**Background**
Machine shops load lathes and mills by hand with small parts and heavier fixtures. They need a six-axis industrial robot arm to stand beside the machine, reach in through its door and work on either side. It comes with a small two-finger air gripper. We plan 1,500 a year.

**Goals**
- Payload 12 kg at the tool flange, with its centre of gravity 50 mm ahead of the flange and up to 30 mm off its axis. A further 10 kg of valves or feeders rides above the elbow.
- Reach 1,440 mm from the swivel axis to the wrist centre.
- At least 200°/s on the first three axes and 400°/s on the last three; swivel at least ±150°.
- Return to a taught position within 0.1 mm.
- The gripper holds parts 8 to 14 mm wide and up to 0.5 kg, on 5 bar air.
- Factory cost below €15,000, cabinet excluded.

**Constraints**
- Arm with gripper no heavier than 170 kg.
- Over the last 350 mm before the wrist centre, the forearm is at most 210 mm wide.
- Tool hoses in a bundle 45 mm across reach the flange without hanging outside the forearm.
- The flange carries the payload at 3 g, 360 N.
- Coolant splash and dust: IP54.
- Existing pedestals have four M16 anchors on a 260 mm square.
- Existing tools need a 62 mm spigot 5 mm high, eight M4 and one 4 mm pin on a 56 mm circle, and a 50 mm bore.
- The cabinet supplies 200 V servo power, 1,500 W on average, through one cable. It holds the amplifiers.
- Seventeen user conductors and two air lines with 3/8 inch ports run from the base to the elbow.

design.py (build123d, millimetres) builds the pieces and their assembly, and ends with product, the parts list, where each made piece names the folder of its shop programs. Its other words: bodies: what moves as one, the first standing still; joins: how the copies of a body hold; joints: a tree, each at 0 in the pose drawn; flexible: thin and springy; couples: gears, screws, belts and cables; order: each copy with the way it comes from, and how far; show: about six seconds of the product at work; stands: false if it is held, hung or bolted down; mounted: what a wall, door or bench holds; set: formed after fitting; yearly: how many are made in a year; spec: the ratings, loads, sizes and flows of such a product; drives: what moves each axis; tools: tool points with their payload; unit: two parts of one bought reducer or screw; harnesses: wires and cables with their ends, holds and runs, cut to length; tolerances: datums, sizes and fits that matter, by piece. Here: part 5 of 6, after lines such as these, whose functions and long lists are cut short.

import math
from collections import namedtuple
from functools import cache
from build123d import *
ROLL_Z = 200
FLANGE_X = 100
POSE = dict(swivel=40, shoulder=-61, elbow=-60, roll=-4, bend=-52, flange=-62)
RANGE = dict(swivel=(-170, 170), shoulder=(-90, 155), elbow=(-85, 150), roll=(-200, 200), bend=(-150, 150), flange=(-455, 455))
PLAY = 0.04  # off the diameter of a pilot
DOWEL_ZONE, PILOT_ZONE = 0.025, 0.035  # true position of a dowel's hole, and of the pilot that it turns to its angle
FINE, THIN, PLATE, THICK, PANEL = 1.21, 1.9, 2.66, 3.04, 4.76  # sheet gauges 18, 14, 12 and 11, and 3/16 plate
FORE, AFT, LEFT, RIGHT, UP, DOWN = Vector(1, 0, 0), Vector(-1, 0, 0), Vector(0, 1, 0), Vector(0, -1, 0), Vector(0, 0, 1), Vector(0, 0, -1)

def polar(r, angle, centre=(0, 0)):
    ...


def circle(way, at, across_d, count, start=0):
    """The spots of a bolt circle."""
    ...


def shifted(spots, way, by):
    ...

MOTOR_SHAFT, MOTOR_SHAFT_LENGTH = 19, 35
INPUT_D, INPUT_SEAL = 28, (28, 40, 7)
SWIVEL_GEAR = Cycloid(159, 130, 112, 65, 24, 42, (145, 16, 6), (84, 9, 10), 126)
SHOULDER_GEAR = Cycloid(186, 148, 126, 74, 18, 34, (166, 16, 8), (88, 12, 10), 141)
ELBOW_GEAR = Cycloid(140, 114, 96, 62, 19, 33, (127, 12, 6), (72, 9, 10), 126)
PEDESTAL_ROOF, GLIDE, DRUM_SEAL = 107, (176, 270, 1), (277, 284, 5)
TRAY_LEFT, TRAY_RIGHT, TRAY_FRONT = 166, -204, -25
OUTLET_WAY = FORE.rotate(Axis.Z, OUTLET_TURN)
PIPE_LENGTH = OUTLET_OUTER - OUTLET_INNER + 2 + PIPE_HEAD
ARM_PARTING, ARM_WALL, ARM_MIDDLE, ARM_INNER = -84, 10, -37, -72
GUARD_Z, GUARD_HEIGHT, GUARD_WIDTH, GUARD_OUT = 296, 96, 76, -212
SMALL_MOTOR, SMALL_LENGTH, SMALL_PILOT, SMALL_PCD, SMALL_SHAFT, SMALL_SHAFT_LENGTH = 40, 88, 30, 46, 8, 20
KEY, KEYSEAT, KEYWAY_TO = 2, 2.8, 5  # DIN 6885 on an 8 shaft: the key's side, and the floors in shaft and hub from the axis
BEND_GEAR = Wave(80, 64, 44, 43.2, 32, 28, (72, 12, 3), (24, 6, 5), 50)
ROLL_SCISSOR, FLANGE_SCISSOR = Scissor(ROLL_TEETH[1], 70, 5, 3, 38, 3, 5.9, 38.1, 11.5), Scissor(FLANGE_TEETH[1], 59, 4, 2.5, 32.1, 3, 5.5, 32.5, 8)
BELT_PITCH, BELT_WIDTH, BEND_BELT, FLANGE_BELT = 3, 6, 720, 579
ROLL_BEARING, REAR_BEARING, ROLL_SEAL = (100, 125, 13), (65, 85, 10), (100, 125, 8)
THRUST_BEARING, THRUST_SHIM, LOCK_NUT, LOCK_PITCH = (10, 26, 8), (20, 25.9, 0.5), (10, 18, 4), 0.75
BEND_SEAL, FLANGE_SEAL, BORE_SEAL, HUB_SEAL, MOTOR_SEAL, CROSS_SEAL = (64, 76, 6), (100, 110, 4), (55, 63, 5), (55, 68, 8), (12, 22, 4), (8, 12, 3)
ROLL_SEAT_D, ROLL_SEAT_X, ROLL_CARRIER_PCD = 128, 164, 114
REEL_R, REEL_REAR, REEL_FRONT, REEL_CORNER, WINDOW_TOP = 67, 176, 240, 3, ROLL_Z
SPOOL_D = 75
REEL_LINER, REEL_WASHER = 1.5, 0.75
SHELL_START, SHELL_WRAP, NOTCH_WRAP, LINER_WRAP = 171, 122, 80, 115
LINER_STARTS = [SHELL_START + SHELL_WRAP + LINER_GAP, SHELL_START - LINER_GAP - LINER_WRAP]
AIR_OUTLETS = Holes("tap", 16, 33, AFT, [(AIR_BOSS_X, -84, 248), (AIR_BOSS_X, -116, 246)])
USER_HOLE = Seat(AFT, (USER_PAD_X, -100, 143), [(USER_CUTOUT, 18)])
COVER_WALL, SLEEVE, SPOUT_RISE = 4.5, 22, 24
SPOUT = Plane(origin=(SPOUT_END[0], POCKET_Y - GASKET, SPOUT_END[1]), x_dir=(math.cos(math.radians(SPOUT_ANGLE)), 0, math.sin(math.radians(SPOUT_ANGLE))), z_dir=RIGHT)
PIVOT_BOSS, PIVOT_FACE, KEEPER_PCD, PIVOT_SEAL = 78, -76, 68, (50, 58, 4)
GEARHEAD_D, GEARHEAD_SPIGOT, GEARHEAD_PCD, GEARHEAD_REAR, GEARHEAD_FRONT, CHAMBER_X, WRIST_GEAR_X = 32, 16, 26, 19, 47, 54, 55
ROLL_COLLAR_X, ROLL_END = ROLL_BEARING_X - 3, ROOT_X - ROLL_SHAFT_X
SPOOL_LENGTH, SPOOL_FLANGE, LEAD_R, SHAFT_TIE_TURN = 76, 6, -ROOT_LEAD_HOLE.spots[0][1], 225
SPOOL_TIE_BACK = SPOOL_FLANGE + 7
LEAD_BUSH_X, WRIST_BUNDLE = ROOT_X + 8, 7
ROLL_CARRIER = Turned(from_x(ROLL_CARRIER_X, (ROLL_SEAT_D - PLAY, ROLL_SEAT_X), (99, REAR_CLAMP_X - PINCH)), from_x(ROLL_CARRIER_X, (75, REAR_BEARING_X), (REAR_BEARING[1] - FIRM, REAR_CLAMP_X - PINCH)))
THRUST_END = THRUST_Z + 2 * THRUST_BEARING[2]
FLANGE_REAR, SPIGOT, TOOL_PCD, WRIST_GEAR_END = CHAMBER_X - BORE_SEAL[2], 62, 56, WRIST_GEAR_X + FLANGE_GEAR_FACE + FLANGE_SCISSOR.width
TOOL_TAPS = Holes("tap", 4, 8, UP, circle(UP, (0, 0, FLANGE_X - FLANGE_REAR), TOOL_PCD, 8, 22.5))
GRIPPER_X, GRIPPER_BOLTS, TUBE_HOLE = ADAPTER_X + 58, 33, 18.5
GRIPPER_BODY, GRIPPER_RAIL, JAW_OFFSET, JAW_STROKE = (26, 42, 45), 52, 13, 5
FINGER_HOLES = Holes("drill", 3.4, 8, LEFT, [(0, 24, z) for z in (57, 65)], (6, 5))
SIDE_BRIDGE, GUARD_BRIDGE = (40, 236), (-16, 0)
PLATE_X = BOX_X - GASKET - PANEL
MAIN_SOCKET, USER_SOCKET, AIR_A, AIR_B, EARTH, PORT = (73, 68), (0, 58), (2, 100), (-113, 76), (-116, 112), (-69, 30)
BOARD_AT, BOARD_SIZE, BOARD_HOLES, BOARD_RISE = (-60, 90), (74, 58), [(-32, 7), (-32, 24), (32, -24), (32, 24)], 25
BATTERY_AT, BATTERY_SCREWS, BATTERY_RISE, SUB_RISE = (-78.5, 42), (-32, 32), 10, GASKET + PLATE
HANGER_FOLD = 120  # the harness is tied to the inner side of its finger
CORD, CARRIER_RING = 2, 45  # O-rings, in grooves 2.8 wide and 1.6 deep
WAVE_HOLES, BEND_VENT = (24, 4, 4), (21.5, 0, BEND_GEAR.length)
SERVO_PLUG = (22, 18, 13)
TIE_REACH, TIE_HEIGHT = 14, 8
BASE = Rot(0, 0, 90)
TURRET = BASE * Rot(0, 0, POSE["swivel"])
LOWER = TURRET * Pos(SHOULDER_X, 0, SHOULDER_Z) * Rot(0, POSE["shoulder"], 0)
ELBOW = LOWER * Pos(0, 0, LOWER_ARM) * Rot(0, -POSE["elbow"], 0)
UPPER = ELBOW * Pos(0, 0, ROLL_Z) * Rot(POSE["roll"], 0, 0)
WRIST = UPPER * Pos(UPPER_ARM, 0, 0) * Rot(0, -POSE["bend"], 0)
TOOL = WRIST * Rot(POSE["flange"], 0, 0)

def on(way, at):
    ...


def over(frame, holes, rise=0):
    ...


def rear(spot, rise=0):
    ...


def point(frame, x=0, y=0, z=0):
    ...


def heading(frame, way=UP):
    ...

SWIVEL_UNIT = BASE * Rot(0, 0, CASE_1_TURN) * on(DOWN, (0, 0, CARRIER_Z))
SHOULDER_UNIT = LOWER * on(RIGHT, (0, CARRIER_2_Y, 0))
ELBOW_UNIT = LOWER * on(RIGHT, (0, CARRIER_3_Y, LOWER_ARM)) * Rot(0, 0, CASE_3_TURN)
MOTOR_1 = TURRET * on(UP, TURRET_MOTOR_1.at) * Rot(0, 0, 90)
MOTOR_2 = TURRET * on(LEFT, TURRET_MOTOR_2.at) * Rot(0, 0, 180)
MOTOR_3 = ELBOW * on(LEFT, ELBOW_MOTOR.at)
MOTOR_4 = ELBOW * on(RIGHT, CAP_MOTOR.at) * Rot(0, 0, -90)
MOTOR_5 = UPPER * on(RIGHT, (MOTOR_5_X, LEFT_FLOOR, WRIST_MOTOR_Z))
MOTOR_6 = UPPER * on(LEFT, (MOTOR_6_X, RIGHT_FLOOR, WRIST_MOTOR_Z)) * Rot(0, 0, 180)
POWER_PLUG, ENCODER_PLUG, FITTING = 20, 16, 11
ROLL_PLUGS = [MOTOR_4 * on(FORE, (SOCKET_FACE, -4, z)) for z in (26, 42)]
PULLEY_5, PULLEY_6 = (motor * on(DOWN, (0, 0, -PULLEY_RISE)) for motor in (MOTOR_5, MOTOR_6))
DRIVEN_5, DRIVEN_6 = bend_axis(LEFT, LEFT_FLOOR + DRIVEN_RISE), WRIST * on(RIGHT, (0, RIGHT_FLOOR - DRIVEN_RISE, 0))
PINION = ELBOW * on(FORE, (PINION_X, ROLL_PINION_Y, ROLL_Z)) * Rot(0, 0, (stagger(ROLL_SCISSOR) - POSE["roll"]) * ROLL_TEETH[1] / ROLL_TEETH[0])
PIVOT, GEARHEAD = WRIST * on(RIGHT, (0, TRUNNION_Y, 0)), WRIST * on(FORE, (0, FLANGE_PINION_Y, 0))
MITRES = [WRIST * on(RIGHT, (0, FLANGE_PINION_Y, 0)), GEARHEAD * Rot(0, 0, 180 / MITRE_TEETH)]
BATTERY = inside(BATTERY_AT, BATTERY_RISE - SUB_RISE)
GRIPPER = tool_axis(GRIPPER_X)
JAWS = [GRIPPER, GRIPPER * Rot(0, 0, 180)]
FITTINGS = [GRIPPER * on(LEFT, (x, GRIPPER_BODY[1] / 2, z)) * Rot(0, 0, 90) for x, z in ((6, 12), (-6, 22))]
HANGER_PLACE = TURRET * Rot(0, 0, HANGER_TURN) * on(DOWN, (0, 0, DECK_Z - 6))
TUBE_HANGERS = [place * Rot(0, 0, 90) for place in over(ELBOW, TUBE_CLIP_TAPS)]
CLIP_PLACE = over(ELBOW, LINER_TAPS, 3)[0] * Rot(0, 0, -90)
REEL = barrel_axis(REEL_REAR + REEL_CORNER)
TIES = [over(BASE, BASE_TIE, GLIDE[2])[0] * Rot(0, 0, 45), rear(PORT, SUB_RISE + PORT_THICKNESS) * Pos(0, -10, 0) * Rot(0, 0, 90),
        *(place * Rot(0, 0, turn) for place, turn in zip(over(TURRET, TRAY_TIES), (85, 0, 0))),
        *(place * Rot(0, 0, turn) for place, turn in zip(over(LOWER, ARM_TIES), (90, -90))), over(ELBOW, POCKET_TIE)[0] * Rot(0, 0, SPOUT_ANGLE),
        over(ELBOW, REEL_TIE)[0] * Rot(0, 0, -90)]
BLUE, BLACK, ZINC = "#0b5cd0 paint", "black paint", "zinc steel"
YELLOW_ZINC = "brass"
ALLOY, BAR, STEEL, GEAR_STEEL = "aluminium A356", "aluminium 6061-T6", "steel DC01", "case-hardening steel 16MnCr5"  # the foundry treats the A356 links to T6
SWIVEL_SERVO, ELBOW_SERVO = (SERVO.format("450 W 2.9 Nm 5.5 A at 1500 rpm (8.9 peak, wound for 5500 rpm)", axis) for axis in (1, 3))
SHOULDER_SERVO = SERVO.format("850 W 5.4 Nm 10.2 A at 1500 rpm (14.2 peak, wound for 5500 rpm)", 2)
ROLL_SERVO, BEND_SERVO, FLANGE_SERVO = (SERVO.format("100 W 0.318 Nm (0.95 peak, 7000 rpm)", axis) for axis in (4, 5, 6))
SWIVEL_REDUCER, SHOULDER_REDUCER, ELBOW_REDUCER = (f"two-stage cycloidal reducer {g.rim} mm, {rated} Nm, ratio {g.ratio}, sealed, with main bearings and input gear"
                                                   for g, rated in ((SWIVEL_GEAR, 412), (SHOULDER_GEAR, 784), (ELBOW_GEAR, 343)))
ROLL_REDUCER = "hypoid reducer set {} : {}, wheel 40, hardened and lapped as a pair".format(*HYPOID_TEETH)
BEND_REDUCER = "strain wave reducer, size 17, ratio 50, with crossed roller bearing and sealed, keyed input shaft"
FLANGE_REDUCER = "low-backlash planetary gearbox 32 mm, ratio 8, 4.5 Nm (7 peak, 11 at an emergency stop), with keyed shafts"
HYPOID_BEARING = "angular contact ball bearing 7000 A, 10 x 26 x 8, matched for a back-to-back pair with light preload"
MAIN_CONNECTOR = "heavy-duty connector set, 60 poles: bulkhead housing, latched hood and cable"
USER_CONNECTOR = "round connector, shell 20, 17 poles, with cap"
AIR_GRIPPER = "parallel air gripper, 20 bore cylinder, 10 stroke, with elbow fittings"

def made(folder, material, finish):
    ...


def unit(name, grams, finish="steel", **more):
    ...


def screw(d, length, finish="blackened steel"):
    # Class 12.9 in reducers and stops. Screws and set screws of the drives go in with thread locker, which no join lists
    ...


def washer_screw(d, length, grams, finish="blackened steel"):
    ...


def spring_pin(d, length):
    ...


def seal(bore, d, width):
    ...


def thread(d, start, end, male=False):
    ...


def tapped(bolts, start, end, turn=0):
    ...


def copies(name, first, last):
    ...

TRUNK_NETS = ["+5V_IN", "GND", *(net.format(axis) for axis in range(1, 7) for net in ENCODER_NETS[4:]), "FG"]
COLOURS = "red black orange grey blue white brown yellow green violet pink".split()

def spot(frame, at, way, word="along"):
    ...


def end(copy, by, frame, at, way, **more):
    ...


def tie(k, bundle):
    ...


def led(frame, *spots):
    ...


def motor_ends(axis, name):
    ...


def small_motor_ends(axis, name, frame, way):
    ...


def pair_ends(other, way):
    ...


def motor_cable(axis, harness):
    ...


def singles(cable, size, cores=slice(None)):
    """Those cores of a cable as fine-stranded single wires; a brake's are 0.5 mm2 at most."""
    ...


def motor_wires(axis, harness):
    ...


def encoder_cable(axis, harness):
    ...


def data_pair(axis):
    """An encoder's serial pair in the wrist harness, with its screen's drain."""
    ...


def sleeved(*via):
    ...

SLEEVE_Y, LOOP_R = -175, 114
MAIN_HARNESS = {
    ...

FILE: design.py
    "ends": {
        "main": end("Connector plate-1", "heavy-duty", rear(MAIN_SOCKET), (0, 0, -12), DOWN, drawn="Main socket-1", amps=16),
        "earth": end("Earth post-1", "ring M6", BASE, (PLATE_X + PANEL, *EARTH), DOWN, row=heading(BASE, FORE)),
        "trunk": {"board": "Encoder board-1", "ref": "J1"}, "arm encoders": {"board": "Encoder board-1", "ref": "J2"}, "wrist encoders": {"board": "Encoder board-1", "ref": "J3"},
        "user in": end("Connector plate-1", "M23", rear(USER_SOCKET), (0, 0, -12), DOWN, drawn="User socket-1"),
        "user out": end("Elbow housing-1", "M23", ELBOW * on(AFT, USER_HOLE.at), (0, 0, -12), DOWN, drawn="User socket-2"),
        "inlet 1": end("Air inlet-1", "fitting", rear(AIR_A), (0, 0, -20), DOWN), "inlet 2": end("Air inlet-2", "fitting", rear(AIR_B, SUB_RISE), (0, 0, -20), DOWN),
        **{f"outlet {k}": end(f"Air outlet-{k}", "fitting", place, (0, 0, -24), DOWN) for k, place in enumerate(over(ELBOW, AIR_OUTLETS), 1)},
        **motor_ends(1, "Swivel"), **motor_ends(2, "Shoulder"), **motor_ends(3, "Elbow"),
        # The power plug of motor 4 has the six poles of an M-coded M12: 630 V, earth leading, sealed. The 30 V M8 beside it carries the encoder's 5 V only.
        "power 4": end("Roll motor stator-1", "M12 power 6", ROLL_PLUGS[0], (SERVO_PLUG[0] / 2 + 2, 0, SERVO_PLUG[2] / 2), FORE, drawn="Roll power plug-1", fitted_in_place=True),
        "encoder 4": end("Roll motor stator-1", "M8 6", ROLL_PLUGS[1], (FITTING, 0, FITTING / 2), FORE, drawn="Roll motor plug-1", fitted_in_place=True),
        **pair_ends("Wrist", DOWN),
    },
    "holds": {
        "hanger": {"tie": "Harness hanger-1", **spot(HANGER_PLACE, (HANGER_FOLD - 10, 27, 21), (-0.15, 1, 0))},
        "floor": tie(1, 24), "tray rear": tie(3, 11), "shelf": tie(4, SLEEVE), "tray left": tie(5, 11),
        "guard low": tie(6, SLEEVE), "guard high": tie(7, SLEEVE), "spout": {"by": "Spout bush-1", **spot(ELBOW * SPOUT.location, (9, 0, SPOUT_RISE), FORE)},
        "neck": spot(ELBOW, (108, 52, 56), LEFT),
    },
    "runs": [
        # The runs to the floor tie lie in a bow, so that the connector plate comes out by a hand's width.
        {"via": ["main", 285, *led(BASE, (-200, 50, 62), (-190, -20, 40), (-150, -46, 34), (-122, 0, 34)), "floor"], "cover": "ties"},
        ["main", 205, *led(BASE, (-205, 55, 84), (-195, -10, 84), (-215, -55, 76)), "trunk"],
        ["main", 295, *led(BASE, (-205, 60, 106), (-204, -20, 116), (-225, -108, 96)), "earth"],
        ["arm encoders", 290, *led(BASE, (-180, -72, 78), (-135, -72, 60), (-112, -10, 44)), "floor"], ["wrist encoders", 300, *led(BASE, (-175, -72, 96), (-128, -70, 76), (-108, -10, 54)), "floor"],
        ["user in", 290, *led(BASE, (-200, -36, 44), (-160, -74, 28), (-118, -30, 26)), "floor"], ["inlet 1", 295, *led(BASE, (-195, -24, 88), (-150, -56, 72), (-120, -10, 58)), "floor"],
        ["inlet 2", 350, *led(BASE, (-190, -92, 62), (-130, -80, 40), (-96, -56, 36), (-104, 10, 38)), "floor"],
        # The swivel loop lies loose in a braid on the glide ring, rolls up in a U as tall as the room, and comes back under the turret.
        {"via": ["floor", 590, *led(BASE, *((*polar(LOOP_R, angle), z) for angle, z in ((100, 32), (62, 32), (30, 94), (62, 158), (115, 155)))), "hanger"], "cover": "braid"},
        {"via": ["hanger", 320, *led(TURRET, (-116, 22, 160), (-121, -17, 195), (-132, -58, 224), (-170, -62, 222), (-180, -24, 208)), "tray rear"], "cover": "braid"},
        {"via": ["tray rear", 195, *led(TURRET, (-120, 104, 208)), "tray left"], "cover": "ties"},
        sleeved("tray left", 220, *led(TURRET, (50, 118, 212), (86, 96, 240)), "power 1"), ["tray left", 295, *led(TURRET, (60, 108, 222), (96, 70, 290)), "encoder 1"],
        sleeved("tray left", 375, *led(TURRET, (70, 112, 210), (112, 60, 270), (84, 46, 360)), "power 2"), ["tray left", 315, *led(TURRET, (50, 124, 232), (80, 116, 310), (86, 152, 384)), "encoder 2"],
        {"via": ["hanger", 365, *led(TURRET, (-108, 4, 146), (-94, -61, 195), (-72, -120, 222), (-36, -170, 220)), "shelf"], "cover": "braid"},
        {"via": ["shelf", 610, *led(TURRET, (110, SLEEVE_Y, 250), (150, SLEEVE_Y, 350), (90, SLEEVE_Y, 440)), "guard low", 44, "guard high", 480,
                 *led(LOWER, (-44, SLEEVE_Y, 460), (-26, SLEEVE_Y, 570), (60, SLEEVE_Y, 592)), "spout"], "cover": "grey sleeve"},
        ["spout", 220, *led(ELBOW, (170, -168, 165), (205, -130, 150), (175, -102, 143)), "user out"],
        ["spout", 300, *led(ELBOW, (180, -172, 190), (226, -132, 232), (190, -90, 248)), "outlet 1"], ["spout", 250, *led(ELBOW, (170, -178, 195), (204, -150, 236), (175, -118, 246)), "outlet 2"],
        sleeved("spout", 440, *led(ELBOW, (180, -176, 160), (222, -130, 140), (210, -60, 127), (196, -12, 118), (150, -6, 80), (114, 10, 58)), "neck"),
        sleeved("neck", 155, *led(ELBOW, (106, 100, 52), (94, 128, 28)), "power 3"), ["neck", 165, *led(ELBOW, (98, 95, 76), (76, 134, 62)), "encoder 3"],
        *(["spout", length, *led(ELBOW, (160, -180, 160), (192, -158, 174), (165, -132, 175)), f"{kind} 4"] for kind, length in (("power", 222), ("encoder", 240))),
        *(["spout", 145, *led(ELBOW, (160, y, 146), (200, y, 146)), f"{kind} pair"] for kind, y in (("power", -174), ("encoder", -184))),
    ],
    "wires": [["PE", "main.60", "earth.1", "1.5 mm2 green-yellow"], *(wire for axis in (1, 2, 3) for wire in motor_wires(axis, "Main"))],
    "cables": [
        *(motor_cable(axis, "Main") for axis in (4, 5, 6)), *(encoder_cable(axis, "Main") for axis in range(1, 7)),
        {"kind": "15x0.14 screened cable, twisted pairs", "d": 6, "from": "main", "to": "trunk",
         "cores": [[net, str(40 + pin), str(pin), COLOURS[(pin - 1) % len(COLOURS)], 0.9 if pin < 3 else 0.01] for pin, net in enumerate(TRUNK_NETS, 1)]},
        *({"kind": f"{len(poles)}x0.14 robot cable", "d": 5.2, "from": "user in", "to": "user out", "cores": [[f"USER{pin}", str(pin), str(pin), COLOURS[pin % len(COLOURS)], 1] for pin in poles]}
          for poles in (range(1, 10), range(10, 18))),
        *({"kind": "grey PU hose", "d": 8, "from": f"inlet {k}", "to": f"outlet {k}"} for k in (1, 2)),
    ],
}
# It is tied to the spool on the bench, goes in wound on it, and is drawn out through the notch while the barrel is open from the rear. Its U rolls two fifths as far as axis 4 turns.
OUTER_LEG, INNER_LEG = Vector(REEL_REAR + REEL_WASHER + WRIST_BUNDLE / 2, REEL_R - REEL_LINER - WRIST_BUNDLE / 2), Vector(ROLL_COLLAR_X - SPOOL_TIE_BACK, (SPOOL_D + WRIST_BUNDLE) / 2)  # x, radius
U_MIDDLE, U_HALF, U_AT = (OUTER_LEG + INNER_LEG) / 2, (OUTER_LEG - INNER_LEG) / 2, 420
U_BEND = [(U_MIDDLE + U_HALF * u, U_AT + math.degrees(v * U_HALF.length / U_MIDDLE.Y)) for turn in range(0, 181, 15) for u, v in [polar(1, turn)]]
ROLL_LOOP = [(at.X, *polar(at.Y, angle, (0, ROLL_Z))) for at, angle in
             (*((OUTER_LEG, angle) for angle in range(230, U_AT - 5, 10)), *U_BEND, *((INNER_LEG, angle) for angle in range(U_AT - 15, SHAFT_TIE_TURN + 20, -15)))]
WRIST_HARNESS = {
    "name": "Wrist", "after": "Roll screw-8",
    "ends": {**pair_ends("Main", UP), **small_motor_ends(5, "Bend", MOTOR_5, UP), **small_motor_ends(6, "Flange", MOTOR_6, DOWN)},
    "holds": {"pocket": tie(8, WRIST_BUNDLE), "drum": tie(9, WRIST_BUNDLE),
              "shaft": {"tie": "Spool-1", "after": "Spool screw-2", **spot(UPPER, (INNER_LEG.X, *polar(INNER_LEG.Y, SHAFT_TIE_TURN)), (0, *polar(1, SHAFT_TIE_TURN - 90)))},
              "collar": {"by": "Lead bush-1", "after": "Lead bush-1", **spot(UPPER, (LEAD_BUSH_X + 7, -LEAD_R, 0), FORE)}, "recess": spot(UPPER, (302, -LEAD_R, 0), FORE)},
    "runs": [
        *([f"{kind} pair", 170, *led(ELBOW, (200, y, 230), (172, y, 222), (162, -166, 190), (152, -142, 182)), "pocket"] for kind, y in (("power", -174), ("encoder", -182))),
        {"via": ["pocket", 78, *led(ELBOW, (183, -128, 228), (184, -106, 224)), "drum", 500, *led(ELBOW, *ROLL_LOOP), "shaft", 80, *led(UPPER, (ROLL_COLLAR_X + 4, -INNER_LEG.Y, 0)), "collar"],
         "cover": "braid"},
        ["collar", 17, "recess"],
        *(["recess", length, *led(UPPER, (x - 14, -52, 16), (x, -42, 42)), f"{kind} {axis}"]
          for axis, x, kind, length in ((5, 350, "power", 132), (5, 350, "encoder", 132), (6, 364, "power", 132), (6, 364, "encoder", 120))),
    ],
    "wires": [wire for axis in (5, 6) for wire in motor_wires(axis, "Wrist") + singles(encoder_cable(axis, "Wrist"), 0.14, slice(3))],
    "cables": [data_pair(axis) for axis in (5, 6)],
}
BATTERY_LEAD = {
    "name": "Battery", "after": "@hatch",
    "ends": {"pack": end("Battery pack-1", "lead", BATTERY, (20, 9, 8), LEFT), "plug": {"board": "Encoder board-1", "ref": "J4"}},
    "runs": [["pack", 130, *led(BASE, (PLATE_X + 12, -48, 76), (PLATE_X + 10, -62, 98), (PLATE_X + 6, -80, 88)), "plug"]],
    "wires": [["CELL1", "pack.1", "plug.1", "AWG26 red", 0.01], ["GND", "pack.2", "plug.2", "AWG26 black", 0.01]],
}


def gripper_tube(k, aside, coil):
    """One of the two blue air tubes; they come from a valve beside the robot, and their spare length hangs in a coil under the elbow."""
    turns = [(0.85 * u - 20, aside + 0.5 * u + angle / 24 - 2, -112 - coil + v) for angle in range(0, 360, 60) for u, v in [polar(coil, 90 + angle)]]
    return {
        "name": f"Gripper tube {k}",
        "ends": {"valve": {"by": "open", **spot(TIES[1], (TIE_REACH + 20, aside, TIE_HEIGHT + 2), AFT, "out")},
                 "gripper": end("Gripper body-1", "fitting", FITTINGS[k - 1], (FITTING, 0, FITTING / 2), FORE, drawn=f"Gripper fitting-{k}", fitted_in_place=True)},
        "holds": {"port": {"tie": "Tie mount-2", **spot(TIES[1], (TIE_REACH, aside, TIE_HEIGHT + 2), FORE)},
                  "turret": {"tie": "Side plate-1", **spot(TURRET, (SIDE_BRIDGE[0] + 0.7 * aside, TRAY_RIGHT - THIN - 2.2, SIDE_BRIDGE[1] - 0.7 * aside), FORE + UP)},
                  "guard": {"tie": "Harness guard-1", **spot(LOWER, (ARM_MIDDLE + GUARD_BRIDGE[0] + aside, GUARD_OUT + THIN + 2.2, GUARD_Z), UP)},
                  "bore": {"tie": "Bore clip-1", **spot(CLIP_PLACE, (9.1, aside, 10), DOWN)},
                  **{f"hook {n}": {"tie": f"Tube hanger-{n}", **spot(place, (21.7, -9, aside - 10.5), LEFT)} for n, place in enumerate(TUBE_HANGERS, 1)}},
        "runs": [["valve", 20, "port", 1015, *led(BASE, *((x, y + aside, z + aside) for x, y, z in TUBE_ROUND_BASE)), "turret",
                  568, *led(TURRET, (96, -210, 285), (130 + aside, -204, 360), (90 + aside, -200, 440)), "guard",
                  370 + round(2 * math.pi * coil), *led(LOWER, (-84 + aside, -180, 390), (-100 + aside, -90, 470)), *led(ELBOW, *turns), "hook 2", 34, "hook 1",
                  395, *led(ELBOW, *((x, aside, z) for x, z in ((-96, -62), (-96, 10), (-62, 92), (8, 156)))), "bore",
                  790, *led(UPPER, (280, aside, -6), (420, aside, -30), (540, aside, -22)), *led(WRIST, (0, aside, -8), (70, aside, 0)), *led(GRIPPER, (aside, TUBE_HOLE, -52), (aside, 27, -22)), "gripper"]],
        "cables": [{"kind": "cyan PU hose", "d": 4, "from": "valve", "to": "gripper"}],
    }


TUBE_ROUND_BASE = [(-286, -92, 90), (-260, -155, 130), (-200, -205, 116), (-110, -184, 110), (-20, -162, 116), (80, -138, 100), (170, -50, 90), (240, -40, 80), (250, -120, 84), (180, -150, 120)]
HARNESSES = [MAIN_HARNESS, WRIST_HARNESS, BATTERY_LEAD, gripper_tube(1, 2.2, 41), gripper_tube(2, -2.2, 35)]


# ================================================================ order of assembly
def put(names, frame=None, way=UP, travel=40):
    names = [names] if isinstance(names, str) else names
    return {"put": names} if frame is None else {"put": names, "from": heading(frame, way), "travel": travel}


def guide(name, frame, *moves):
    return {"put": [name], "path": [[round(v * move.length, 4) for v in heading(frame, move)] for move in moves]}


def from_the_side(names, frame, way, travel, spots):
    return [guide(name, frame, way * travel, Vector(spot.X, spot.Y) * 3) for name, spot in zip(names, spots)]


def group(name, *steps):
    return {"group": name, "steps": list(steps)}


def rings(name, k=1):
    return [f"{name} outer-{k}", f"{name} inner-{k}"]


def motor_parts(axis):
    return [f"{axis} motor {part}-1" for part in ("stator", "rotor", "brake", "encoder")]


def fit_reducer(axis, k, frame, way):
    parts = [f"{axis} reducer {part}-1" for part in ("case", "carrier", "planets")] + copies(f"{axis} reducer disc", 1, 2) + copies(f"{axis} main bearing", 1, 2)
    return [group(f"{axis} reducer", put(parts), put(f"{axis} O-ring-1", frame), put(f"Carrier O-ring-{k}", frame, DOWN)), put(f"@{axis} reducer", frame, way, 60)]


def fit_motor(axis, k, frame, gear_screw, *further):
    return [put(f"{axis} input seal-1", frame),
            group(f"{axis} motor", put([*motor_parts(axis), f"{axis} power plug-1", f"{axis} encoder plug-1"]), put(f"{axis} input gear-1", frame, DOWN), put(gear_screw, frame, DOWN, 90)),
            guide(f"@{axis} motor", frame, UP * 108, *further), put(copies("Motor screw", 4 * k - 3, 4 * k), frame, UP, 150)]


def staked(pulley, k, frame):
    return group(f"{pulley} {k}", put(f"{pulley}-{k}"), put(f"{pulley} flange-{k}", frame))


def fit_belt_drive(axis, k, frame, pulley, driven):
    return [group(f"{axis} motor", put(motor_parts(axis)), put(f"Motor plate-{k}", frame, DOWN), put(copies("Wrist motor screw", 2 * k - 1, 2 * k), frame, DOWN),
                  staked("Motor pulley", k, pulley), put(f"@Motor pulley {k}", pulley), put(f"Pulley set screw-{2 * k - 1}", frame, FORE, 20)),
            put(f"@{axis} motor", frame, DOWN, 120), put(copies("Tension screw", 4 * k - 3, 4 * k), frame, DOWN),
            staked("Driven pulley", k, driven), put(f"@Driven pulley {k}", driven), put(f"Pulley set screw-{2 * k}", driven, FORE, 16),
            {"put": [f"{axis} belt-1"], "in_place": "wound"}]  # an endless belt: it goes on together with the driven pulley while the motor is slid in, and is then tensioned


ORDER = [
    # base and axis 1
    put("Base-1"), put(copies("Grease plug", 1, 2), BASE, DOWN, 140), put("Glide ring-1", BASE, UP, 160), put("Tie mount-1", BASE, UP, 160), put("Tie screw-1", BASE, UP, 160),
    put("Stop pin-1", BASE), put("Stop pad-1", BASE), put(["Drum seal-1", *copies("Blanking screw", 1, 2)], BASE),
    put("Grease nipple-1", BASE, LEFT, 90), put("Hole plug-1", BASE, LEFT),
    put("Zero mark-1", BASE, AFT), put(copies("Mark screw", 1, 2), BASE, AFT),
    *fit_reducer("Swivel", 1, SWIVEL_UNIT, DOWN), put(copies("Swivel case screw", 1, 16), BASE),
    group("turret", put("Turret-1"), put("Harness hanger-1", TURRET, DOWN), put(copies("Hanger screw", 1, 2), TURRET, DOWN), put(copies("Tie mount", 3, 5), TURRET, UP, 90),
          put(copies("Tie screw", 3, 5), TURRET, UP, 90), put(copies("Zero mark", 2, 3), TURRET), put(copies("Mark screw", 3, 6), TURRET), put("Riser seal-1", TURRET, UP, 90),
          put("Grease pipe-1", TURRET, OUTLET_WAY, 110), put("Grease plug-3", TURRET, OUTLET_WAY)),
    put("@turret", BASE, UP, 100), put(copies("Carrier screw", 1, 9), TURRET, UP, 60), *fit_motor("Swivel", 1, MOTOR_1, "Input gear screw-1", LEFT * 100, UP * 100),
    # axis 2
    put(copies("Stop bush", 1, 4), TURRET, RIGHT), put(["Stop block-1", "Rear stop-1"], TURRET, RIGHT), put(copies("Stop screw", 1, 4), TURRET, RIGHT),
    put(["Stop band-1", "Rear band-1"], TURRET, RIGHT),
    *fit_reducer("Shoulder", 2, SHOULDER_UNIT, UP), put(copies("Carrier screw", 10, 21), TURRET, LEFT, 60), put("Small plug-1", TURRET),
    put("Lower arm-1", LOWER, RIGHT, 80), put(copies("Shoulder screw", 1, 16), LOWER, RIGHT, 80), put("Grease plug-4", LOWER, RIGHT),
    put(copies("Tie mount", 6, 7), LOWER, RIGHT), put(copies("Tie screw", 6, 7), LOWER, RIGHT), put(copies("Zero mark", 4, 5), LOWER, LEFT), put(copies("Mark screw", 7, 10), LOWER, LEFT),
    *fit_motor("Shoulder", 2, MOTOR_2, "Long gear screw-1"), put("Lead guard-1", TURRET, (-0.5, 0.4, -1), 20), put(copies("Sheet screw", 10, 11), TURRET, LEFT),
    # axis 3
    *fit_reducer("Elbow", 3, ELBOW_UNIT, DOWN), put(copies("Elbow case screw", 1, 12), LOWER, LEFT),
    group("elbow", put("Elbow housing-1"), put(copies("Stop bush", 5, 6), ELBOW, RIGHT), put("Stop block-2", ELBOW, RIGHT), put(copies("Stop screw", 5, 6), ELBOW, RIGHT), put("Stop band-2", ELBOW, RIGHT),
          put("Elbow plug-1", ELBOW, DOWN), put(["Elbow plug-2", "Small plug-2"], ELBOW, RIGHT), put("Grommet-1", ELBOW, LEFT), put("Grommet-2", ELBOW, AFT), put(copies("Cap dowel", 1, 3), ELBOW, AFT, 60),
          put("Tie mount-8", ELBOW, RIGHT), put("Tie screw-8", ELBOW, RIGHT), put("Tie mount-9", TIES[8], UP, 90), put("Tie screw-9", TIES[8], UP, 90),
          put(copies("Air outlet", 1, 2), ELBOW, AFT), put(["User socket-2", "User cap-2"], ELBOW, AFT), put(copies("User screw", 5, 8), ELBOW, AFT),
          put(copies("Tube hanger", 1, 2), ELBOW, LEFT), put(copies("Mark screw", 11, 12), ELBOW, LEFT)),
    put("@elbow", ELBOW, LEFT, 60), put(copies("Elbow screw", 1, 9), ELBOW, LEFT, 60), put("Grease plug-5", LOWER, RIGHT), *fit_motor("Elbow", 3, MOTOR_3, "Input gear screw-2"),
    # wrist, on the bench; the output screws of reducer 5 are driven through the trunnion's bore, before the gears go in
    group("upper arm", put("Upper arm-1"), put("Pivot seal-1", UPPER, RIGHT), put(rings("Pivot bearing"), UPPER, RIGHT), put(copies("Keeper screw", 1, 2), UPPER, RIGHT),
          put("Blanking screw-7", UPPER, FORE),
          group("wrist", put("Wrist body-1"), put("Bore seal-1", WRIST, FORE, 60), put("Bend seal-1", WRIST, LEFT), put(copies("Wrist plug", 1, 2), WRIST, DOWN), put(copies("Gear plug", 4, 5), WRIST)),
          put("@wrist", UPPER, DOWN, 160),
          put(["Bend circular spline-1", "Bend flexspline-1", "Bend wave generator-1"], UPPER, LEFT, 60), put([*copies("Bend case screw", 1, 12), "Bend vent plug-1"], UPPER, LEFT),
          put([*copies("Bend output screw", 1, 6), "Gear plug-3"], UPPER, RIGHT, 140), put("Inner end cap-1", WRIST, LEFT, 20),
          group("gearhead", put(["Gearhead case-1", "Gearhead input-1", "Gearhead output-1"]), put("Mitre gear-2", GEARHEAD, DOWN), put("Mitre set screw-2", MITRES[1], FORE)),
          guide("@gearhead", WRIST, AFT * 140), put(copies("Gearhead screw", 1, 2), WRIST, FORE, 60), put("Rear end cap-1", WRIST, AFT), put("Flange pinion-1", WRIST, FORE),
          group("bridge", put("Pinion bridge-1"), put("Needle bush-1", WRIST, FORE)), put("@bridge", WRIST, FORE), put(copies("Bridge screw", 1, 2), WRIST, FORE),
          group("flange", put("Tool flange-1"), put("Tool pin-1", WRIST, FORE),
                put(rings("Flange bearing"), WRIST, AFT), put("Bearing clamp-1", WRIST, AFT), put(copies("Clamp screw", 1, 6), WRIST, AFT),
                put("Collar pin-1", WRIST, AFT), put("Flange spring-1", WRIST, AFT), group("loose ring 6", put("Scissor ring-1"), put("Ring pin-1", WRIST, FORE)), put("@loose ring 6", WRIST, AFT),
                put("Ring gear-1", WRIST, AFT)),
          put("@flange", WRIST, FORE, 60), group("retainer", put("Flange retainer-1"), put("Flange seal-1", WRIST, AFT)), put("@retainer", WRIST, FORE), put(copies("Retainer screw", 1, 4), WRIST, FORE),
          # the cross shaft takes its outer bearing first; a sleeve on both rings then presses it home, with the anvil under the inner bearing
          group("trunnion", put("Trunnion-1"), put("Cross seal-1", PIVOT), put(rings("Small bearing"), PIVOT, DOWN),
                group("cross shaft", put("Cross shaft-1"), put(rings("Small bearing", 2), PIVOT)), put("@cross shaft", PIVOT),
                put(copies("Cross key", 1, 2), PIVOT, FORE), put("Mitre gear-1", PIVOT, DOWN), put("Mitre set screw-1", PIVOT, FORE)),
          put("@trunnion", PIVOT, UP, 60), put(copies("Trunnion screw", 1, 4), PIVOT),
          *fit_belt_drive("Bend", 1, MOTOR_5, PULLEY_5, DRIVEN_5), *fit_belt_drive("Flange", 2, MOTOR_6, PULLEY_6, DRIVEN_6)),
    # axis 4: bearing and seal are pressed home from the front, and the arm's screws are driven straight from the rear
    group("roll shaft", put("Roll shaft-1"), put(rings("Roll bearing"), UPPER, FORE), put("Spool-1", UPPER, AFT, 100), put(copies("Spool screw", 1, 2), UPPER, FORE)),
    *(guide(name, REEL, Vector(polar(-32, start + wrap / 2)), UP * 110)
      for name, start, wrap in zip(["Reel shell-1", *copies("Reel liner", 1, 2)], [SHELL_START, *LINER_STARTS], [SHELL_WRAP, LINER_WRAP, LINER_WRAP])),
    {"put": ["Reel ring-1"], "in_place": "wound"}, put("@roll shaft", ELBOW, FORE, 130), put("Roll seal-1", ELBOW, FORE),
    put("@upper arm", ELBOW, FORE), put(copies("Roll screw", 1, 8), ELBOW, AFT, 170),
    guide("Lead bush-1", UPPER, FORE * 18, RIGHT * 70), {"put": ["Reel washer-1"], "in_place": "wound"},
    group("roll carrier", put("Roll carrier-1"), put(rings("Rear bearing"), ELBOW, FORE), put("Rear clamp-1", ELBOW, FORE), put(copies("Rear clamp screw", 1, 6), ELBOW, FORE),
          put("Pinion shim-2", ELBOW, AFT), put(rings("Pinion bearing", 2), ELBOW, AFT)),
    put("@roll carrier", ELBOW, AFT, 60), put(copies("Roll carrier screw", 1, 8), ELBOW, AFT, 60),
    # pliers hold each C-spring spread while the loose ring's pin enters its gap
    group("roll hub", put("Roll hub-1"), put("Hub pin-1", ELBOW, FORE), put("Roll spring-1", ELBOW, FORE), group("loose ring 4", put("Roll wheel-1"), put("Wheel pin-1", ELBOW, AFT)),
          put("@loose ring 4", ELBOW, FORE), put("Snap ring-1", ELBOW, FORE)),
    put("@roll hub", ELBOW, AFT, 60), put(copies("Hub screw", 1, 8), ELBOW, AFT, 60), put("Hub seal-1", ELBOW, AFT),
    group("gear cap", put("Gear cap-1"), put(copies("Gear plug", 1, 2), ELBOW, AFT), put("Pinion shim-1", PINION, UP, 70),
          group("roll pinion", put("Roll pinion-1"), put("Wheel key-1", PINION, FORE), put("Hypoid wheel-1", PINION, DOWN), put(rings("Pinion bearing"), PINION, DOWN)),
          put("@roll pinion", PINION, UP, 70),
          group("hypoid pinion", put("Hypoid pinion-1"), put(rings("Hypoid bearing"), MOTOR_4), put(rings("Hypoid bearing", 2), MOTOR_4), put("Lock nut-1", MOTOR_4)),
          put("Hypoid shim-1", MOTOR_4), put("@hypoid pinion", MOTOR_4, UP, 50), put("Hypoid shim-2", MOTOR_4), put("Distance ring-1", MOTOR_4),
          group("Roll motor", put([*motor_parts("Roll"), "Roll power plug-1", "Roll motor plug-1"]), put("Roll motor seal-1", MOTOR_4, DOWN)),
          put("@Roll motor", MOTOR_4), put(copies("Roll motor screw", 1, 2), MOTOR_4, UP, 100)),
    put("@gear cap", ELBOW, AFT, 60), put(copies("Cap screw", 1, 6), ELBOW, AFT, 60), put("Bore liner-1", ELBOW, AFT, 110), put("Bore clip-1", ELBOW, AFT), put(copies("Liner screw", 1, 2), ELBOW, AFT),
    put("Roll motor guard-1", ELBOW, AFT, 60), put("Guard screw-1", ELBOW), put("Guard screw-2", ELBOW, DOWN),
    # connector plate; the harness is laid from it, and then the covers go on
    group("connector plate", put("Connector plate-1"), put(copies("Standoff", 1, 4), BASE, AFT),
          put("Main socket-1", BASE, AFT), put(copies("Socket screw", 1, 4), BASE, AFT), put(["User socket-1", "User cap-1"], BASE, AFT), put(copies("User screw", 1, 4), BASE, AFT),
          put("Air inlet-1", BASE, AFT), put("Air nut-1", BASE, FORE), put("Earth post-1", BASE, AFT), put("Earth nut-1", BASE, FORE),
          put("Encoder board-1", BASE, FORE), put(copies("Board screw", 1, 4), BASE, FORE),
          group("hatch", put("Sub-plate-1"), put(copies("Battery standoff", 1, 2), BASE, AFT), put("Port cover-1", BASE, AFT), put(copies("Port screw", 1, 2), BASE, AFT),
                put("Tie mount-2", BASE, AFT), put("Tie screw-2", BASE, AFT), put("Air inlet-2", BASE, AFT), put("Air nut-2", BASE, FORE),
                put("Battery pack-1", BASE, FORE), put(copies("Board screw", 5, 6), BASE, FORE)),
          put("Hatch gasket-1", BASE, AFT), put("@hatch", BASE, AFT), put(copies("Sub-plate screw", 1, 4), BASE, AFT)),
    put("Plate gasket-1", BASE, AFT), put("@connector plate", BASE, AFT, 60), put(copies("Plate screw", 1, 6), BASE, AFT),
    put("Tray cover-1", TURRET, (-1, 0, 0.2), 60), put([*copies("Sheet screw", 1, 5), *copies("Blanking screw", 3, 6), "Tray nut-1"], TURRET), put("Tray bolt-1", TURRET),
    put("Side plate-1", TURRET, RIGHT), put(copies("Sheet screw", 6, 9), TURRET, RIGHT),
    put("Harness guard-1", LOWER, RIGHT, 90), put(copies("Sheet screw", 12, 13), LOWER, FORE), put(copies("Sheet screw", 14, 15), LOWER, AFT),
    put("Pocket gasket-1", ELBOW, RIGHT), put("Cable cover-1", ELBOW, RIGHT, 70), put(copies("Cover screw", 1, 6), ELBOW, RIGHT, 60),
    put("Spout bush-1", ELBOW * SPOUT.location, AFT), put("Spout bar-1", ELBOW * SPOUT.location, AFT), put(copies("Spout screw", 1, 2), ELBOW, RIGHT, 70),
    put("Left gasket-1", UPPER, LEFT), put("Left cover-1", UPPER, LEFT), put([*copies("Cover screw", 7, 18), "Cover plug-1"], UPPER, LEFT),
    put("Right gasket-1", UPPER, RIGHT), put("Right cover-1", UPPER, RIGHT), put(copies("Short cover screw", 1, 12), UPPER, RIGHT),
    # tool and supply
    group("gripper", put(["Gripper body-1", *copies("Gripper jaw", 1, 2), *copies("Gripper fitting", 1, 2)]), put("Gripper adapter-1", TOOL, AFT),
          *from_the_side(copies("Gripper screw", 1, 2), GRIPPER, DOWN, 14, circle(UP, (0, 0, 0), GRIPPER_BOLTS, 2, 90))),
    put("@gripper", TOOL, FORE), *from_the_side(copies("Tool screw", 1, 8), GRIPPER, UP, 16, TOOL_TAPS.spots),
    put("Finger-1", JAWS[0], LEFT), put(copies("Finger screw", 1, 2), JAWS[0], LEFT), put("Finger-2", JAWS[1], LEFT), put(copies("Finger screw", 3, 4), JAWS[1], LEFT),
    put(["Main plug-1", "Supply cable-1"], BASE, AFT),
]


def hinge(name, carrier, body, frame, way=UP):
    joint = {"name": name, "type": "hinge", "on": carrier, "moves": body, "at": point(frame), "axis": heading(frame, way)}
    return {**joint, "range": [limit - POSE[name] for limit in RANGE[name]]} if name in RANGE else joint


def drive(axis, rated, peak, speed, **more):
    return {"joint": axis.lower(), "by": motor_parts(axis)[:2], "rated": rated, "peak": peak, "speed": speed, "brake": True, **more}


def located(datums, *dowels, pilot=None):
    """Sets of dowel holes that are held close to each other and to a pilot, which is given by a point on its skin."""
    zones = [(spot, DOWEL_ZONE) for holes in dowels for spot in shifted(holes.spots, holes.way, -holes.depth / 2)] + ([(pilot, PILOT_ZONE)] if pilot else [])
    return {"datums": [list(datum) for datum in datums], "features": [{"at": [round(v, 3) for v in spot], "position": zone} for spot, zone in zones]}


CARRIER_BORE, CARRIER_RIM = (ROLL_SEAT_X - 8, ROLL_SEAT_D / 2, ROLL_Z), (0, ROLL_CARRIER.outer[0][0] / 2, 8)
SPIGOT_RIM, ADAPTER_BORE = ((SPIGOT - PLAY) / 2, 0, FLANGE_X - FLANGE_REAR - 2), (SPIGOT / 2, 0, 2)

product = {
    "name": "Six-axis hollow-arm industrial robot, 12 kg, with air gripper",
    "yearly": 1500,
    "pieces": {
        "Base": made("base", "cast iron", BLUE),
        "Stop pin": made("stop_pin", "alloy steel 42CrMo4", BLUE),
        "Stop pad": unit("urethane buffer sleeve 19.5 x 28 x 20, 95 Shore A", 7, "#0b5cd0 plastic", material="TPU"),
        "Glide ring": made("glide_ring", "PP", "white plastic"),
        "Drum seal": unit("axial lip seal {} x {} x {}".format(*DRUM_SEAL), 16, "black rubber", material="rubber NBR"),
        "Stop bush": unit("hardened dowel bush 14 x 9 x 10", 7),
        "Stop screw": screw(8, 30, BLUE),
        "Grease plug": {"bought": "ISO4026 M10x10", "finish": BLUE},
        "Grease nipple": unit("grease nipple DIN 71412 A, M6", 2.5, ZINC, threads=[thread(6, (0, 0, 0), (0, 0, -5.5), True)]),
        "Grease pipe": unit(f"lubrication extension pipe M10, {PIPE_LENGTH} long", 94, BLUE, threads=[thread(10, (0, 0, 0), (0, 0, -10), True), thread(10, (0, 0, PIPE_LENGTH), (0, 0, PIPE_LENGTH - 11))]),
        "Hole plug": unit("blanking plug for an 18 hole", 2.5, "#0b5cd0 plastic", material="rubber NBR"),
        "Tie mount": unit("screw-on cable tie mount, M5", 3, "black plastic", material="PA6"),
        "Tie screw": screw(5, 10),
        "Zero mark": made("zero_mark", STEEL, ZINC),
        "Mark screw": screw(4, 8, ZINC),
        "Plate gasket": made("plate_gasket", "rubber NBR", "black rubber"),
        "Connector plate": made("connector_plate", STEEL, ZINC),
        "Plate screw": screw(5, 12, ZINC),
        "Hatch gasket": made("hatch_gasket", "rubber NBR", "black rubber"),
        "Sub-plate": made("sub_plate", STEEL, ZINC),
        "Sub-plate screw": screw(4, 8, ZINC),
        "Port cover": made("port_cover", BAR, "black anodised"),
        "Port screw": screw(4, 8, ZINC),
        "Main socket": unit(MAIN_CONNECTOR, 220, "aluminium"),
        "Main plug": unit(MAIN_CONNECTOR, 330, "aluminium"),
        "Supply cable": unit(MAIN_CONNECTOR, 80, "dark grey plastic"),
        "Socket screw": screw(4, 8, ZINC),
        "User socket": unit(USER_CONNECTOR, 35, "aluminium"),
        "User cap": unit(USER_CONNECTOR, 12, "black plastic"),
        "User screw": screw(3, 8, ZINC),
        "Air inlet": unit("bulkhead socket Rc 3/8 to 8 tube, M16 x 1.5, with plug", 70, "brass", threads=[thread(16, (0, 0, 0), (0, 0, -20), True)]),
        "Air nut": unit("bulkhead nut M16 x 1.5", 8, "brass", threads=[thread(16, (0, 0, 6), (0, 0, 0))]),
        "Earth post": unit("earth binding post M6", 16, ZINC, threads=[thread(6, (0, 0, 0), (0, 0, -16), True)]),
        "Earth nut": {"bought": "ISO4032 M6", "finish": ZINC},
        "Standoff": {"bought": f"STANDOFF M3x{BOARD_RISE}"},
        "Battery standoff": {"bought": f"STANDOFF M3x{BATTERY_RISE}"},
        "Encoder board": made("encoder_board", "FR4", "green plastic"),
        "Battery pack": unit("encoder battery pack, lithium primary 3.6 V 2.4 Ah, in a screw-on holder with lead", 26, "black plastic"),
        "Board screw": screw(3, 8, ZINC),
        "Swivel reducer case": unit(SWIVEL_REDUCER, 2200, BLUE),
        "Swivel reducer disc": unit(SWIVEL_REDUCER, 290),
        "Swivel main bearing": unit(SWIVEL_REDUCER, 190),
        "Swivel reducer carrier": unit(SWIVEL_REDUCER, 1150, threads=tapped(SWIVEL_GEAR.carrier_bolts, 0, 17)),
        "Swivel reducer planets": unit(SWIVEL_REDUCER, 1650),
        "Swivel O-ring": {"bought": f"ORING {SWIVEL_GEAR.body - 3.5}x{CORD}"},
        "Carrier O-ring": {"bought": f"ORING {CARRIER_RING}x{CORD}"},
        "Turret": made("turret", "ductile iron", BLUE),
        "Swivel case screw": screw(6, 30),
        "Carrier screw": washer_screw(10, 30, 33),
        "Small plug": {"bought": "ISO4026 M8x8", "finish": BLUE},

        "Swivel input seal": seal(*INPUT_SEAL),
        "Swivel motor stator": unit(SWIVEL_SERVO, 2500, BLACK),
        "Swivel motor rotor": unit(SWIVEL_SERVO, 800, threads=tapped((0, 1, 5), -MOTOR_SHAFT_LENGTH, 16 - MOTOR_SHAFT_LENGTH)),
        "Swivel motor brake": unit(SWIVEL_SERVO, 900, BLACK),
        "Swivel motor encoder": unit(SWIVEL_SERVO, 250, BLACK),
        "Swivel power plug": unit(SWIVEL_SERVO, 30, "black plastic"),
        "Swivel encoder plug": unit(SWIVEL_SERVO, 15, "black plastic"),
        "Swivel input gear": unit(SWIVEL_REDUCER, 300),
        "Input gear screw": screw(5, 70),
        "Long gear screw": screw(5, 80),
        "Motor screw": screw(8, 25, ZINC),
        "Shoulder input seal": seal(*INPUT_SEAL),
        "Shoulder motor stator": unit(SHOULDER_SERVO, 3700, BLACK),
        "Shoulder motor rotor": unit(SHOULDER_SERVO, 1500, threads=tapped((0, 1, 5), -MOTOR_SHAFT_LENGTH, 16 - MOTOR_SHAFT_LENGTH)),
        "Shoulder motor brake": unit(SHOULDER_SERVO, 900, BLACK),
        "Shoulder motor encoder": unit(SHOULDER_SERVO, 250, BLACK),
        "Shoulder power plug": unit(SHOULDER_SERVO, 30, "black plastic"),
        "Shoulder encoder plug": unit(SHOULDER_SERVO, 15, "black plastic"),
        "Shoulder input gear": unit(SHOULDER_REDUCER, 340),
        "Harness hanger": made("harness_hanger", STEEL, ZINC),
        "Hanger screw": screw(5, 10),
        "Riser seal": made("riser_seal", "rubber NBR", "black rubber"),
        "Tray cover": made("tray_cover", STEEL, BLUE),
        "Sheet screw": screw(5, 10, BLUE),
        "Blanking screw": screw(5, 6, BLUE),
        "Tray bolt": screw(10, 35),
        "Tray nut": {"bought": "ISO4032 M10", "finish": "blackened steel"},
        "Side plate": made("side_plate", STEEL, BLUE),
        "Lead guard": made("lead_guard", STEEL, BLUE),
        "Stop block": made("stop_block", "steel C45", BLUE),
        "Rear stop": made("rear_stop", "steel C45", BLUE),
        "Stop band": made("stop_band", "rubber NBR", "#0b5cd0 plastic"),
        "Rear band": made("rear_band", "rubber NBR", "#0b5cd0 plastic"),
        "Lower arm": made("lower_arm", ALLOY, BLUE),
        "Shoulder reducer case": unit(SHOULDER_REDUCER, 3350, BLUE, threads=tapped(SHOULDER_GEAR.case_bolts, SHOULDER_GEAR.rim_to, SHOULDER_GEAR.rim_from)),
        "Shoulder reducer disc": unit(SHOULDER_REDUCER, 390),
        "Shoulder main bearing": unit(SHOULDER_REDUCER, 220),
        "Shoulder reducer carrier": unit(SHOULDER_REDUCER, 1450, threads=tapped(SHOULDER_GEAR.carrier_bolts, 0, 17)),
        "Shoulder reducer planets": unit(SHOULDER_REDUCER, 3100),
        "Shoulder O-ring": {"bought": f"ORING {SHOULDER_GEAR.body - 3.5}x{CORD}"},
        "Shoulder screw": washer_screw(8, 45, 25, BLUE),
        "Elbow screw": washer_screw(10, 30, 33),
        "Harness guard": made("harness_guard", STEEL, BLUE),
        "Elbow housing": made("elbow_housing", ALLOY, BLUE),
        "Elbow reducer case": unit(ELBOW_REDUCER, 1650, BLUE),
        "Elbow reducer disc": unit(ELBOW_REDUCER, 190),
        "Elbow main bearing": unit(ELBOW_REDUCER, 160),
        "Elbow reducer carrier": unit(ELBOW_REDUCER, 800, threads=tapped(ELBOW_GEAR.carrier_bolts, 0, 17)),
        "Elbow reducer planets": unit(ELBOW_REDUCER, 1200),
        "Elbow O-ring": {"bought": f"ORING {ELBOW_GEAR.body - 3.5}x{CORD}"},
        "Elbow case screw": screw(6, 25, BLUE),
        "Elbow input seal": seal(*INPUT_SEAL),
        "Elbow motor stator": unit(ELBOW_SERVO, 2500, BLACK),
        "Elbow motor rotor": unit(ELBOW_SERVO, 800, threads=tapped((0, 1, 5), -MOTOR_SHAFT_LENGTH, 16 - MOTOR_SHAFT_LENGTH)),
        "Elbow motor brake": unit(ELBOW_SERVO, 900, BLACK),
        "Elbow motor encoder": unit(ELBOW_SERVO, 250, BLACK),
        "Elbow power plug": unit(ELBOW_SERVO, 30, "black plastic"),
        "Elbow encoder plug": unit(ELBOW_SERVO, 15, "black plastic"),
        "Elbow input gear": unit(ELBOW_REDUCER, 290),
        "Elbow plug": screw(10, 12, BLUE),
        "Grommet": unit("cable grommet 22 x 14", 4, "black rubber", material="rubber NBR"),
        "Spool": made("spool", "acetal (POM)", "white plastic"),
        "Spool screw": screw(3, 25),
        "Reel shell": made("reel_shell", "PET", "white plastic"),
        "Reel liner": made("reel_liner", "PET", "white plastic"),
        "Reel washer": {**made("reel_washer", "PET", "white plastic"), "flexible": True},
        "Reel ring": {**made("reel_ring", "PET", "white plastic"), "flexible": True},
        "Tube hanger": made("tube_hanger", STEEL, ZINC),
        "Air outlet": unit("screw-in socket Rc 3/8 to 8 tube, M16 x 1.5, with plug", 74, BLUE, threads=[thread(16, (0, 0, 0), (0, 0, -24), True)]),
        "Pocket gasket": made("pocket_gasket", "rubber NBR", "black rubber"),
        "Cable cover": made("cable_cover", ALLOY, BLUE),
        "Cover screw": screw(4, 16, BLUE),
        "Spout bush": unit("split cable entry grommet, square, 44 x 47", 20, "black rubber", material="rubber NBR"),
        "Spout bar": made("spout_bar", STEEL, BLUE),
        "Spout screw": screw(4, 50, BLUE),
        "Cap dowel": {"bought": "ISO2338 4x12"},
        "Gear cap": made("gear_cap", ALLOY, BLUE),
        "Cap screw": screw(4, 20, BLUE),
        "Gear plug": {"bought": "ISO4026 M6x6", "finish": BLUE},
        "Bore liner": made("bore_liner", BAR, "#0b5cd0 anodised"),
        "Bore clip": made("bore_clip", STEEL, ZINC),
        "Liner screw": screw(3, 8, ZINC),
        "Roll motor stator": unit(ROLL_SERVO, 290, BLACK),
        "Roll motor rotor": unit(ROLL_SERVO, 110),
        "Roll motor brake": unit(ROLL_SERVO, 200, BLACK),
        "Roll motor encoder": unit(ROLL_SERVO, 50, "black plastic"),
        "Roll motor seal": unit("radial lip seal {} x {} x {}".format(*MOTOR_SEAL), 2, "black rubber", material="rubber FKM"),
        "Roll power plug": unit(ROLL_SERVO, 12, "black plastic"),
        "Roll motor plug": unit(ROLL_SERVO, 5, "black plastic"),
        "Roll motor screw": screw(4, 12),
        "Roll motor guard": made("roll_motor_guard", STEEL, BLACK),
        "Guard screw": screw(4, 8),
        "Mitre gear": unit("stock mitre gear, module 1, 20 teeth, 8 bore with keyway, hardened", 10, threads=[thread(3, (8, 0, 14), (KEYWAY_TO, 0, 14))]),
        "Mitre set screw": {"bought": "ISO4026 M3x3"},
        "Hypoid pinion": unit(ROLL_REDUCER, 21, threads=[{**thread(10, (0, 0, THRUST_END), (0, 0, THRUST_END + LOCK_NUT[2]), True), "pitch": LOCK_PITCH}]),
        "Hypoid bearing outer": unit(HYPOID_BEARING, 13),
        "Hypoid bearing inner": unit(HYPOID_BEARING, 6),
        "Lock nut": unit("self-locking bearing nut KM 0, M10 x 0.75", 4, threads=[{**thread(10, (0, 0, LOCK_NUT[2]), (0, 0, 0)), "pitch": LOCK_PITCH}]),
        "Distance ring": made("distance_ring", "steel C45", "steel"),
        "Hypoid shim": unit("shim ring 20 x 26, chosen to fit", 0.8),
        "Hypoid wheel": unit(ROLL_REDUCER, 56),
        "Wheel key": unit("parallel key DIN 6885 A 4 x 4 x 8", 0.9),
        "Roll pinion": made("roll_pinion", GEAR_STEEL, "steel"),
        "Small bearing outer": unit("sealed ball bearing 688-2RS, 8 x 16 x 5", 2.6),
        "Small bearing inner": unit("sealed ball bearing 688-2RS, 8 x 16 x 5", 1.4),
        "Pinion bearing outer": {"bought": "BEARING 608"},
        "Pinion bearing inner": {"bought": "BEARING 608"},
        "Roll wheel": made("roll_wheel", GEAR_STEEL, "steel"),
        "Pinion shim": unit("shim ring DIN 988 16 x 22, chosen to fit", 0.7),
        "Roll carrier": made("roll_carrier", BAR, "aluminium"),
        "Roll carrier screw": screw(5, 30),
        "Rear bearing outer": unit("thin ball bearing 6813-2RS, 65 x 85 x 10", 80),
        "Rear bearing inner": unit("thin ball bearing 6813-2RS, 65 x 85 x 10", 50),
        "Rear clamp": made("rear_clamp", STEEL, ZINC),
        "Rear clamp screw": screw(3, 10),
        "Roll hub": made("roll_hub", GEAR_STEEL, "steel"),
        "Roll spring": made("roll_spring", "spring steel", "steel"),
        "Hub pin": spring_pin(ROLL_SCISSOR.pin, 14),
        "Wheel pin": spring_pin(ROLL_SCISSOR.pin, 10),
        "Snap ring": unit("snap ring SW 70, for shafts", 7, "blackened steel"),
        "Hub screw": screw(4, 30),
        "Hub seal": seal(*HUB_SEAL),
        "Roll screw": screw(5, 40),
        "Upper arm": made("upper_arm", ALLOY, BLUE),
        "Roll shaft": made("roll_shaft", "steel C45", "steel"),
        "Bore seal": seal(*BORE_SEAL),
        "Lead bush": unit("split cable bush 14 x 7", 2, "black rubber", material="rubber NBR"),
        "Roll bearing outer": unit("thin ball bearing 6820-2RS, 100 x 125 x 13", 190),
        "Roll bearing inner": unit("thin ball bearing 6820-2RS, 100 x 125 x 13", 120),
        "Roll seal": seal(*ROLL_SEAL),
        "Bend motor stator": unit(BEND_SERVO, 290, BLACK, threads=tapped((SMALL_PCD, 2, 4), 0, 5, 135)),
        "Bend motor rotor": unit(BEND_SERVO, 110),
        "Bend motor brake": unit(BEND_SERVO, 200, BLACK),
        "Bend motor encoder": unit(BEND_SERVO, 50, "black plastic"),
        "Motor plate": made("motor_plate", STEEL, ZINC),
        "Wrist motor screw": screw(4, 8),
        "Tension screw": screw(4, 12),
        "Motor pulley": {**made("motor_pulley", BAR, "aluminium"), "set": True},
        "Motor pulley flange": made("motor_pulley_flange", STEEL, ZINC),
        "Pulley set screw": {"bought": "ISO4026 M3x6"},
        "Driven pulley": {**made("driven_pulley", BAR, "aluminium"), "set": True},
        "Driven pulley flange": made("driven_pulley_flange", STEEL, ZINC),
        "Bend belt": unit(f"timing belt {BEND_BELT}-3M-6", 10, "black rubber", material="rubber CR"),
        "Left gasket": made("left_gasket", "rubber NBR", "black rubber"),
        "Left cover": made("left_cover", ALLOY, BLUE),
        "Cover plug": {"bought": "ISO4026 M6x6", "finish": "blackened steel"},
        "Flange motor stator": unit(FLANGE_SERVO, 290, BLACK, threads=tapped((SMALL_PCD, 2, 4), 0, 5, 135)),
        "Flange motor rotor": unit(FLANGE_SERVO, 110),
        "Flange motor brake": unit(FLANGE_SERVO, 200, BLACK),
        "Flange motor encoder": unit(FLANGE_SERVO, 50, "black plastic"),
        "Flange belt": unit(f"timing belt {FLANGE_BELT}-3M-6", 10, "black rubber", material="rubber CR"),
        "Right gasket": made("right_gasket", "rubber NBR", "black rubber"),
        "Right cover": made("right_cover", ALLOY, BLUE),
        "Short cover screw": screw(4, 12, BLUE),
        "Wrist body": made("wrist_body", ALLOY, BLUE),
        "Wrist plug": screw(6, 8),
        "Inner end cap": unit("sealing end cap 35 x 3", 5, "#0b5cd0 plastic", material="rubber NBR"),
        "Rear end cap": unit("sealing end cap 32 x 5", 5, "#0b5cd0 plastic", material="rubber NBR"),
        "Bend circular spline": unit(BEND_REDUCER, 420, threads=[thread(4, BEND_VENT, (*BEND_VENT[:2], BEND_GEAR.rim_from))]),
        "Bend wave generator": unit(BEND_REDUCER, 75),
        "Bend flexspline": unit(BEND_REDUCER, 170, threads=tapped(BEND_GEAR.output_bolts, 0, 9)),
        "Bend vent plug": {"bought": "ISO4026 M4x4"},
        "Bend case screw": screw(3, 12),
        "Bend output screw": washer_screw(5, 20, 5),
        "Bend seal": seal(*BEND_SEAL),
        "Trunnion": made("trunnion", "steel C45", "steel"),
        "Trunnion screw": screw(3, 12),
        "Pivot bearing outer": unit("thin ball bearing 6710-2RS C3, 50 x 62 x 6", 21),
        "Pivot bearing inner": unit("thin ball bearing 6710-2RS C3, 50 x 62 x 6", 15),
        "Pivot seal": seal(*PIVOT_SEAL),
        "Keeper screw": washer_screw(3, 6, 1),
        "Cross shaft": made("cross_shaft", "steel C45", "steel"),
        "Cross seal": unit("radial lip seal {} x {} x {}".format(*CROSS_SEAL), 0.3, "black rubber", material="rubber NBR"),
        "Cross key": unit("parallel key DIN 6885 A 2 x 2 x 8", 0.24),
        "Gearhead case": unit(FLANGE_REDUCER, 115, threads=tapped((GEARHEAD_PCD, 2, 3), GEARHEAD_FRONT, GEARHEAD_FRONT - 8, 90)),
        "Gearhead input": unit(FLANGE_REDUCER, 16),
        "Gearhead output": unit(FLANGE_REDUCER, 30),
        "Gearhead screw": screw(3, 10),
        "Flange pinion": made("flange_pinion", GEAR_STEEL, "steel"),
        "Pinion bridge": made("pinion_bridge", "steel C45", "steel"),
        "Needle bush": unit("needle roller bearing HK0606, 6 x 10 x 6", 1.5),
        "Bridge screw": screw(4, 20),
        "Flange seal": seal(*FLANGE_SEAL),
        "Flange retainer": made("flange_retainer", BAR, BLUE),
        "Retainer screw": screw(4, 16, BLUE),
        "Tool flange": made("tool_flange", "alloy steel 42CrMo4", YELLOW_ZINC),
        "Flange bearing outer": unit("slim crossed roller bearing 100 x 116 x 8", 85),
        "Flange bearing inner": unit("slim crossed roller bearing 100 x 116 x 8", 65),
        "Bearing clamp": made("bearing_clamp", STEEL, ZINC),
        "Clamp screw": screw(3, 8),
        "Ring gear": made("ring_gear", GEAR_STEEL, "steel"),
        "Scissor ring": made("scissor_ring", GEAR_STEEL, "steel"),
        "Flange spring": made("flange_spring", "spring steel", "steel"),
        "Collar pin": spring_pin(FLANGE_SCISSOR.pin, 14),
        "Ring pin": spring_pin(FLANGE_SCISSOR.pin, 8),
        "Tool pin": {"bought": "ISO2338 4x10"},
        "Gripper adapter": made("gripper_adapter", BAR, "black anodised"),
        "Tool screw": screw(4, 12),
        "Gripper body": unit(AIR_GRIPPER, 200, "aluminium", threads=tapped((GRIPPER_BOLTS, 2, 4), 0, 9, 90)),
        "Gripper fitting": unit(AIR_GRIPPER, 5, "black plastic"),
        "Gripper screw": screw(4, 12),
        "Gripper jaw": unit(AIR_GRIPPER, 15, "blackened steel", threads=[thread(3, (0, JAW_OFFSET + 4, z), (0, JAW_OFFSET - 4, z)) for _, _, z in FINGER_HOLES.spots]),
        "Finger": made("finger", BAR, "black anodised"),
        "Finger screw": screw(3, 12),
    },
    "bodies": {
        "base": ["Base-1"],
        "turret": [*copies("Swivel reducer disc", 1, 2), "Swivel reducer carrier-1", "Swivel reducer planets-1", "Carrier O-ring-1", "Turret-1", "Grease pipe-1", "Grease plug-3",
                   *copies("Carrier screw", 1, 21), "Small plug-1", "Swivel input seal-1", "Swivel motor stator-1", "Swivel motor brake-1", "Swivel motor encoder-1",
                   "Swivel power plug-1", "Swivel encoder plug-1", *copies("Motor screw", 1, 4), "Shoulder input seal-1", "Shoulder motor stator-1",
                   "Shoulder motor brake-1", "Shoulder motor encoder-1", "Shoulder power plug-1", "Shoulder encoder plug-1", *copies("Motor screw", 5, 8),
                   "Harness hanger-1", *copies("Hanger screw", 1, 2), *copies("Tie mount", 3, 5), *copies("Tie screw", 3, 5), "Tray cover-1", *copies("Sheet screw", 1, 5),
                   *copies("Blanking screw", 3, 6), "Tray bolt-1", "Tray nut-1", "Side plate-1", *copies("Sheet screw", 6, 9), "Lead guard-1", "Riser seal-1",
                   *copies("Sheet screw", 10, 11), *copies("Stop bush", 1, 4), "Stop block-1", "Rear stop-1", "Stop band-1", "Rear band-1", *copies("Stop screw", 1, 4),
                   *copies("Zero mark", 2, 3), *copies("Mark screw", 3, 6),
                   *copies("Shoulder reducer disc", 1, 2), "Shoulder reducer carrier-1", "Shoulder reducer planets-1", "Carrier O-ring-2"],
        "swivel rotor": ["Swivel motor rotor-1", "Swivel input gear-1", "Input gear screw-1"],
        "shoulder rotor": ["Shoulder motor rotor-1", "Shoulder input gear-1", "Long gear screw-1"],
        "lower arm": ["Lower arm-1", "Shoulder reducer case-1", *copies("Shoulder main bearing", 1, 2), "Shoulder O-ring-1", *copies("Shoulder screw", 1, 16),
                      *copies("Grease plug", 4, 5), *copies("Tie mount", 6, 7), *copies("Tie screw", 6, 7), "Harness guard-1",
                      *copies("Sheet screw", 12, 15), *copies("Zero mark", 4, 5), *copies("Mark screw", 7, 10),
                      "Elbow reducer case-1", *copies("Elbow main bearing", 1, 2), "Elbow O-ring-1", *copies("Elbow case screw", 1, 12)],
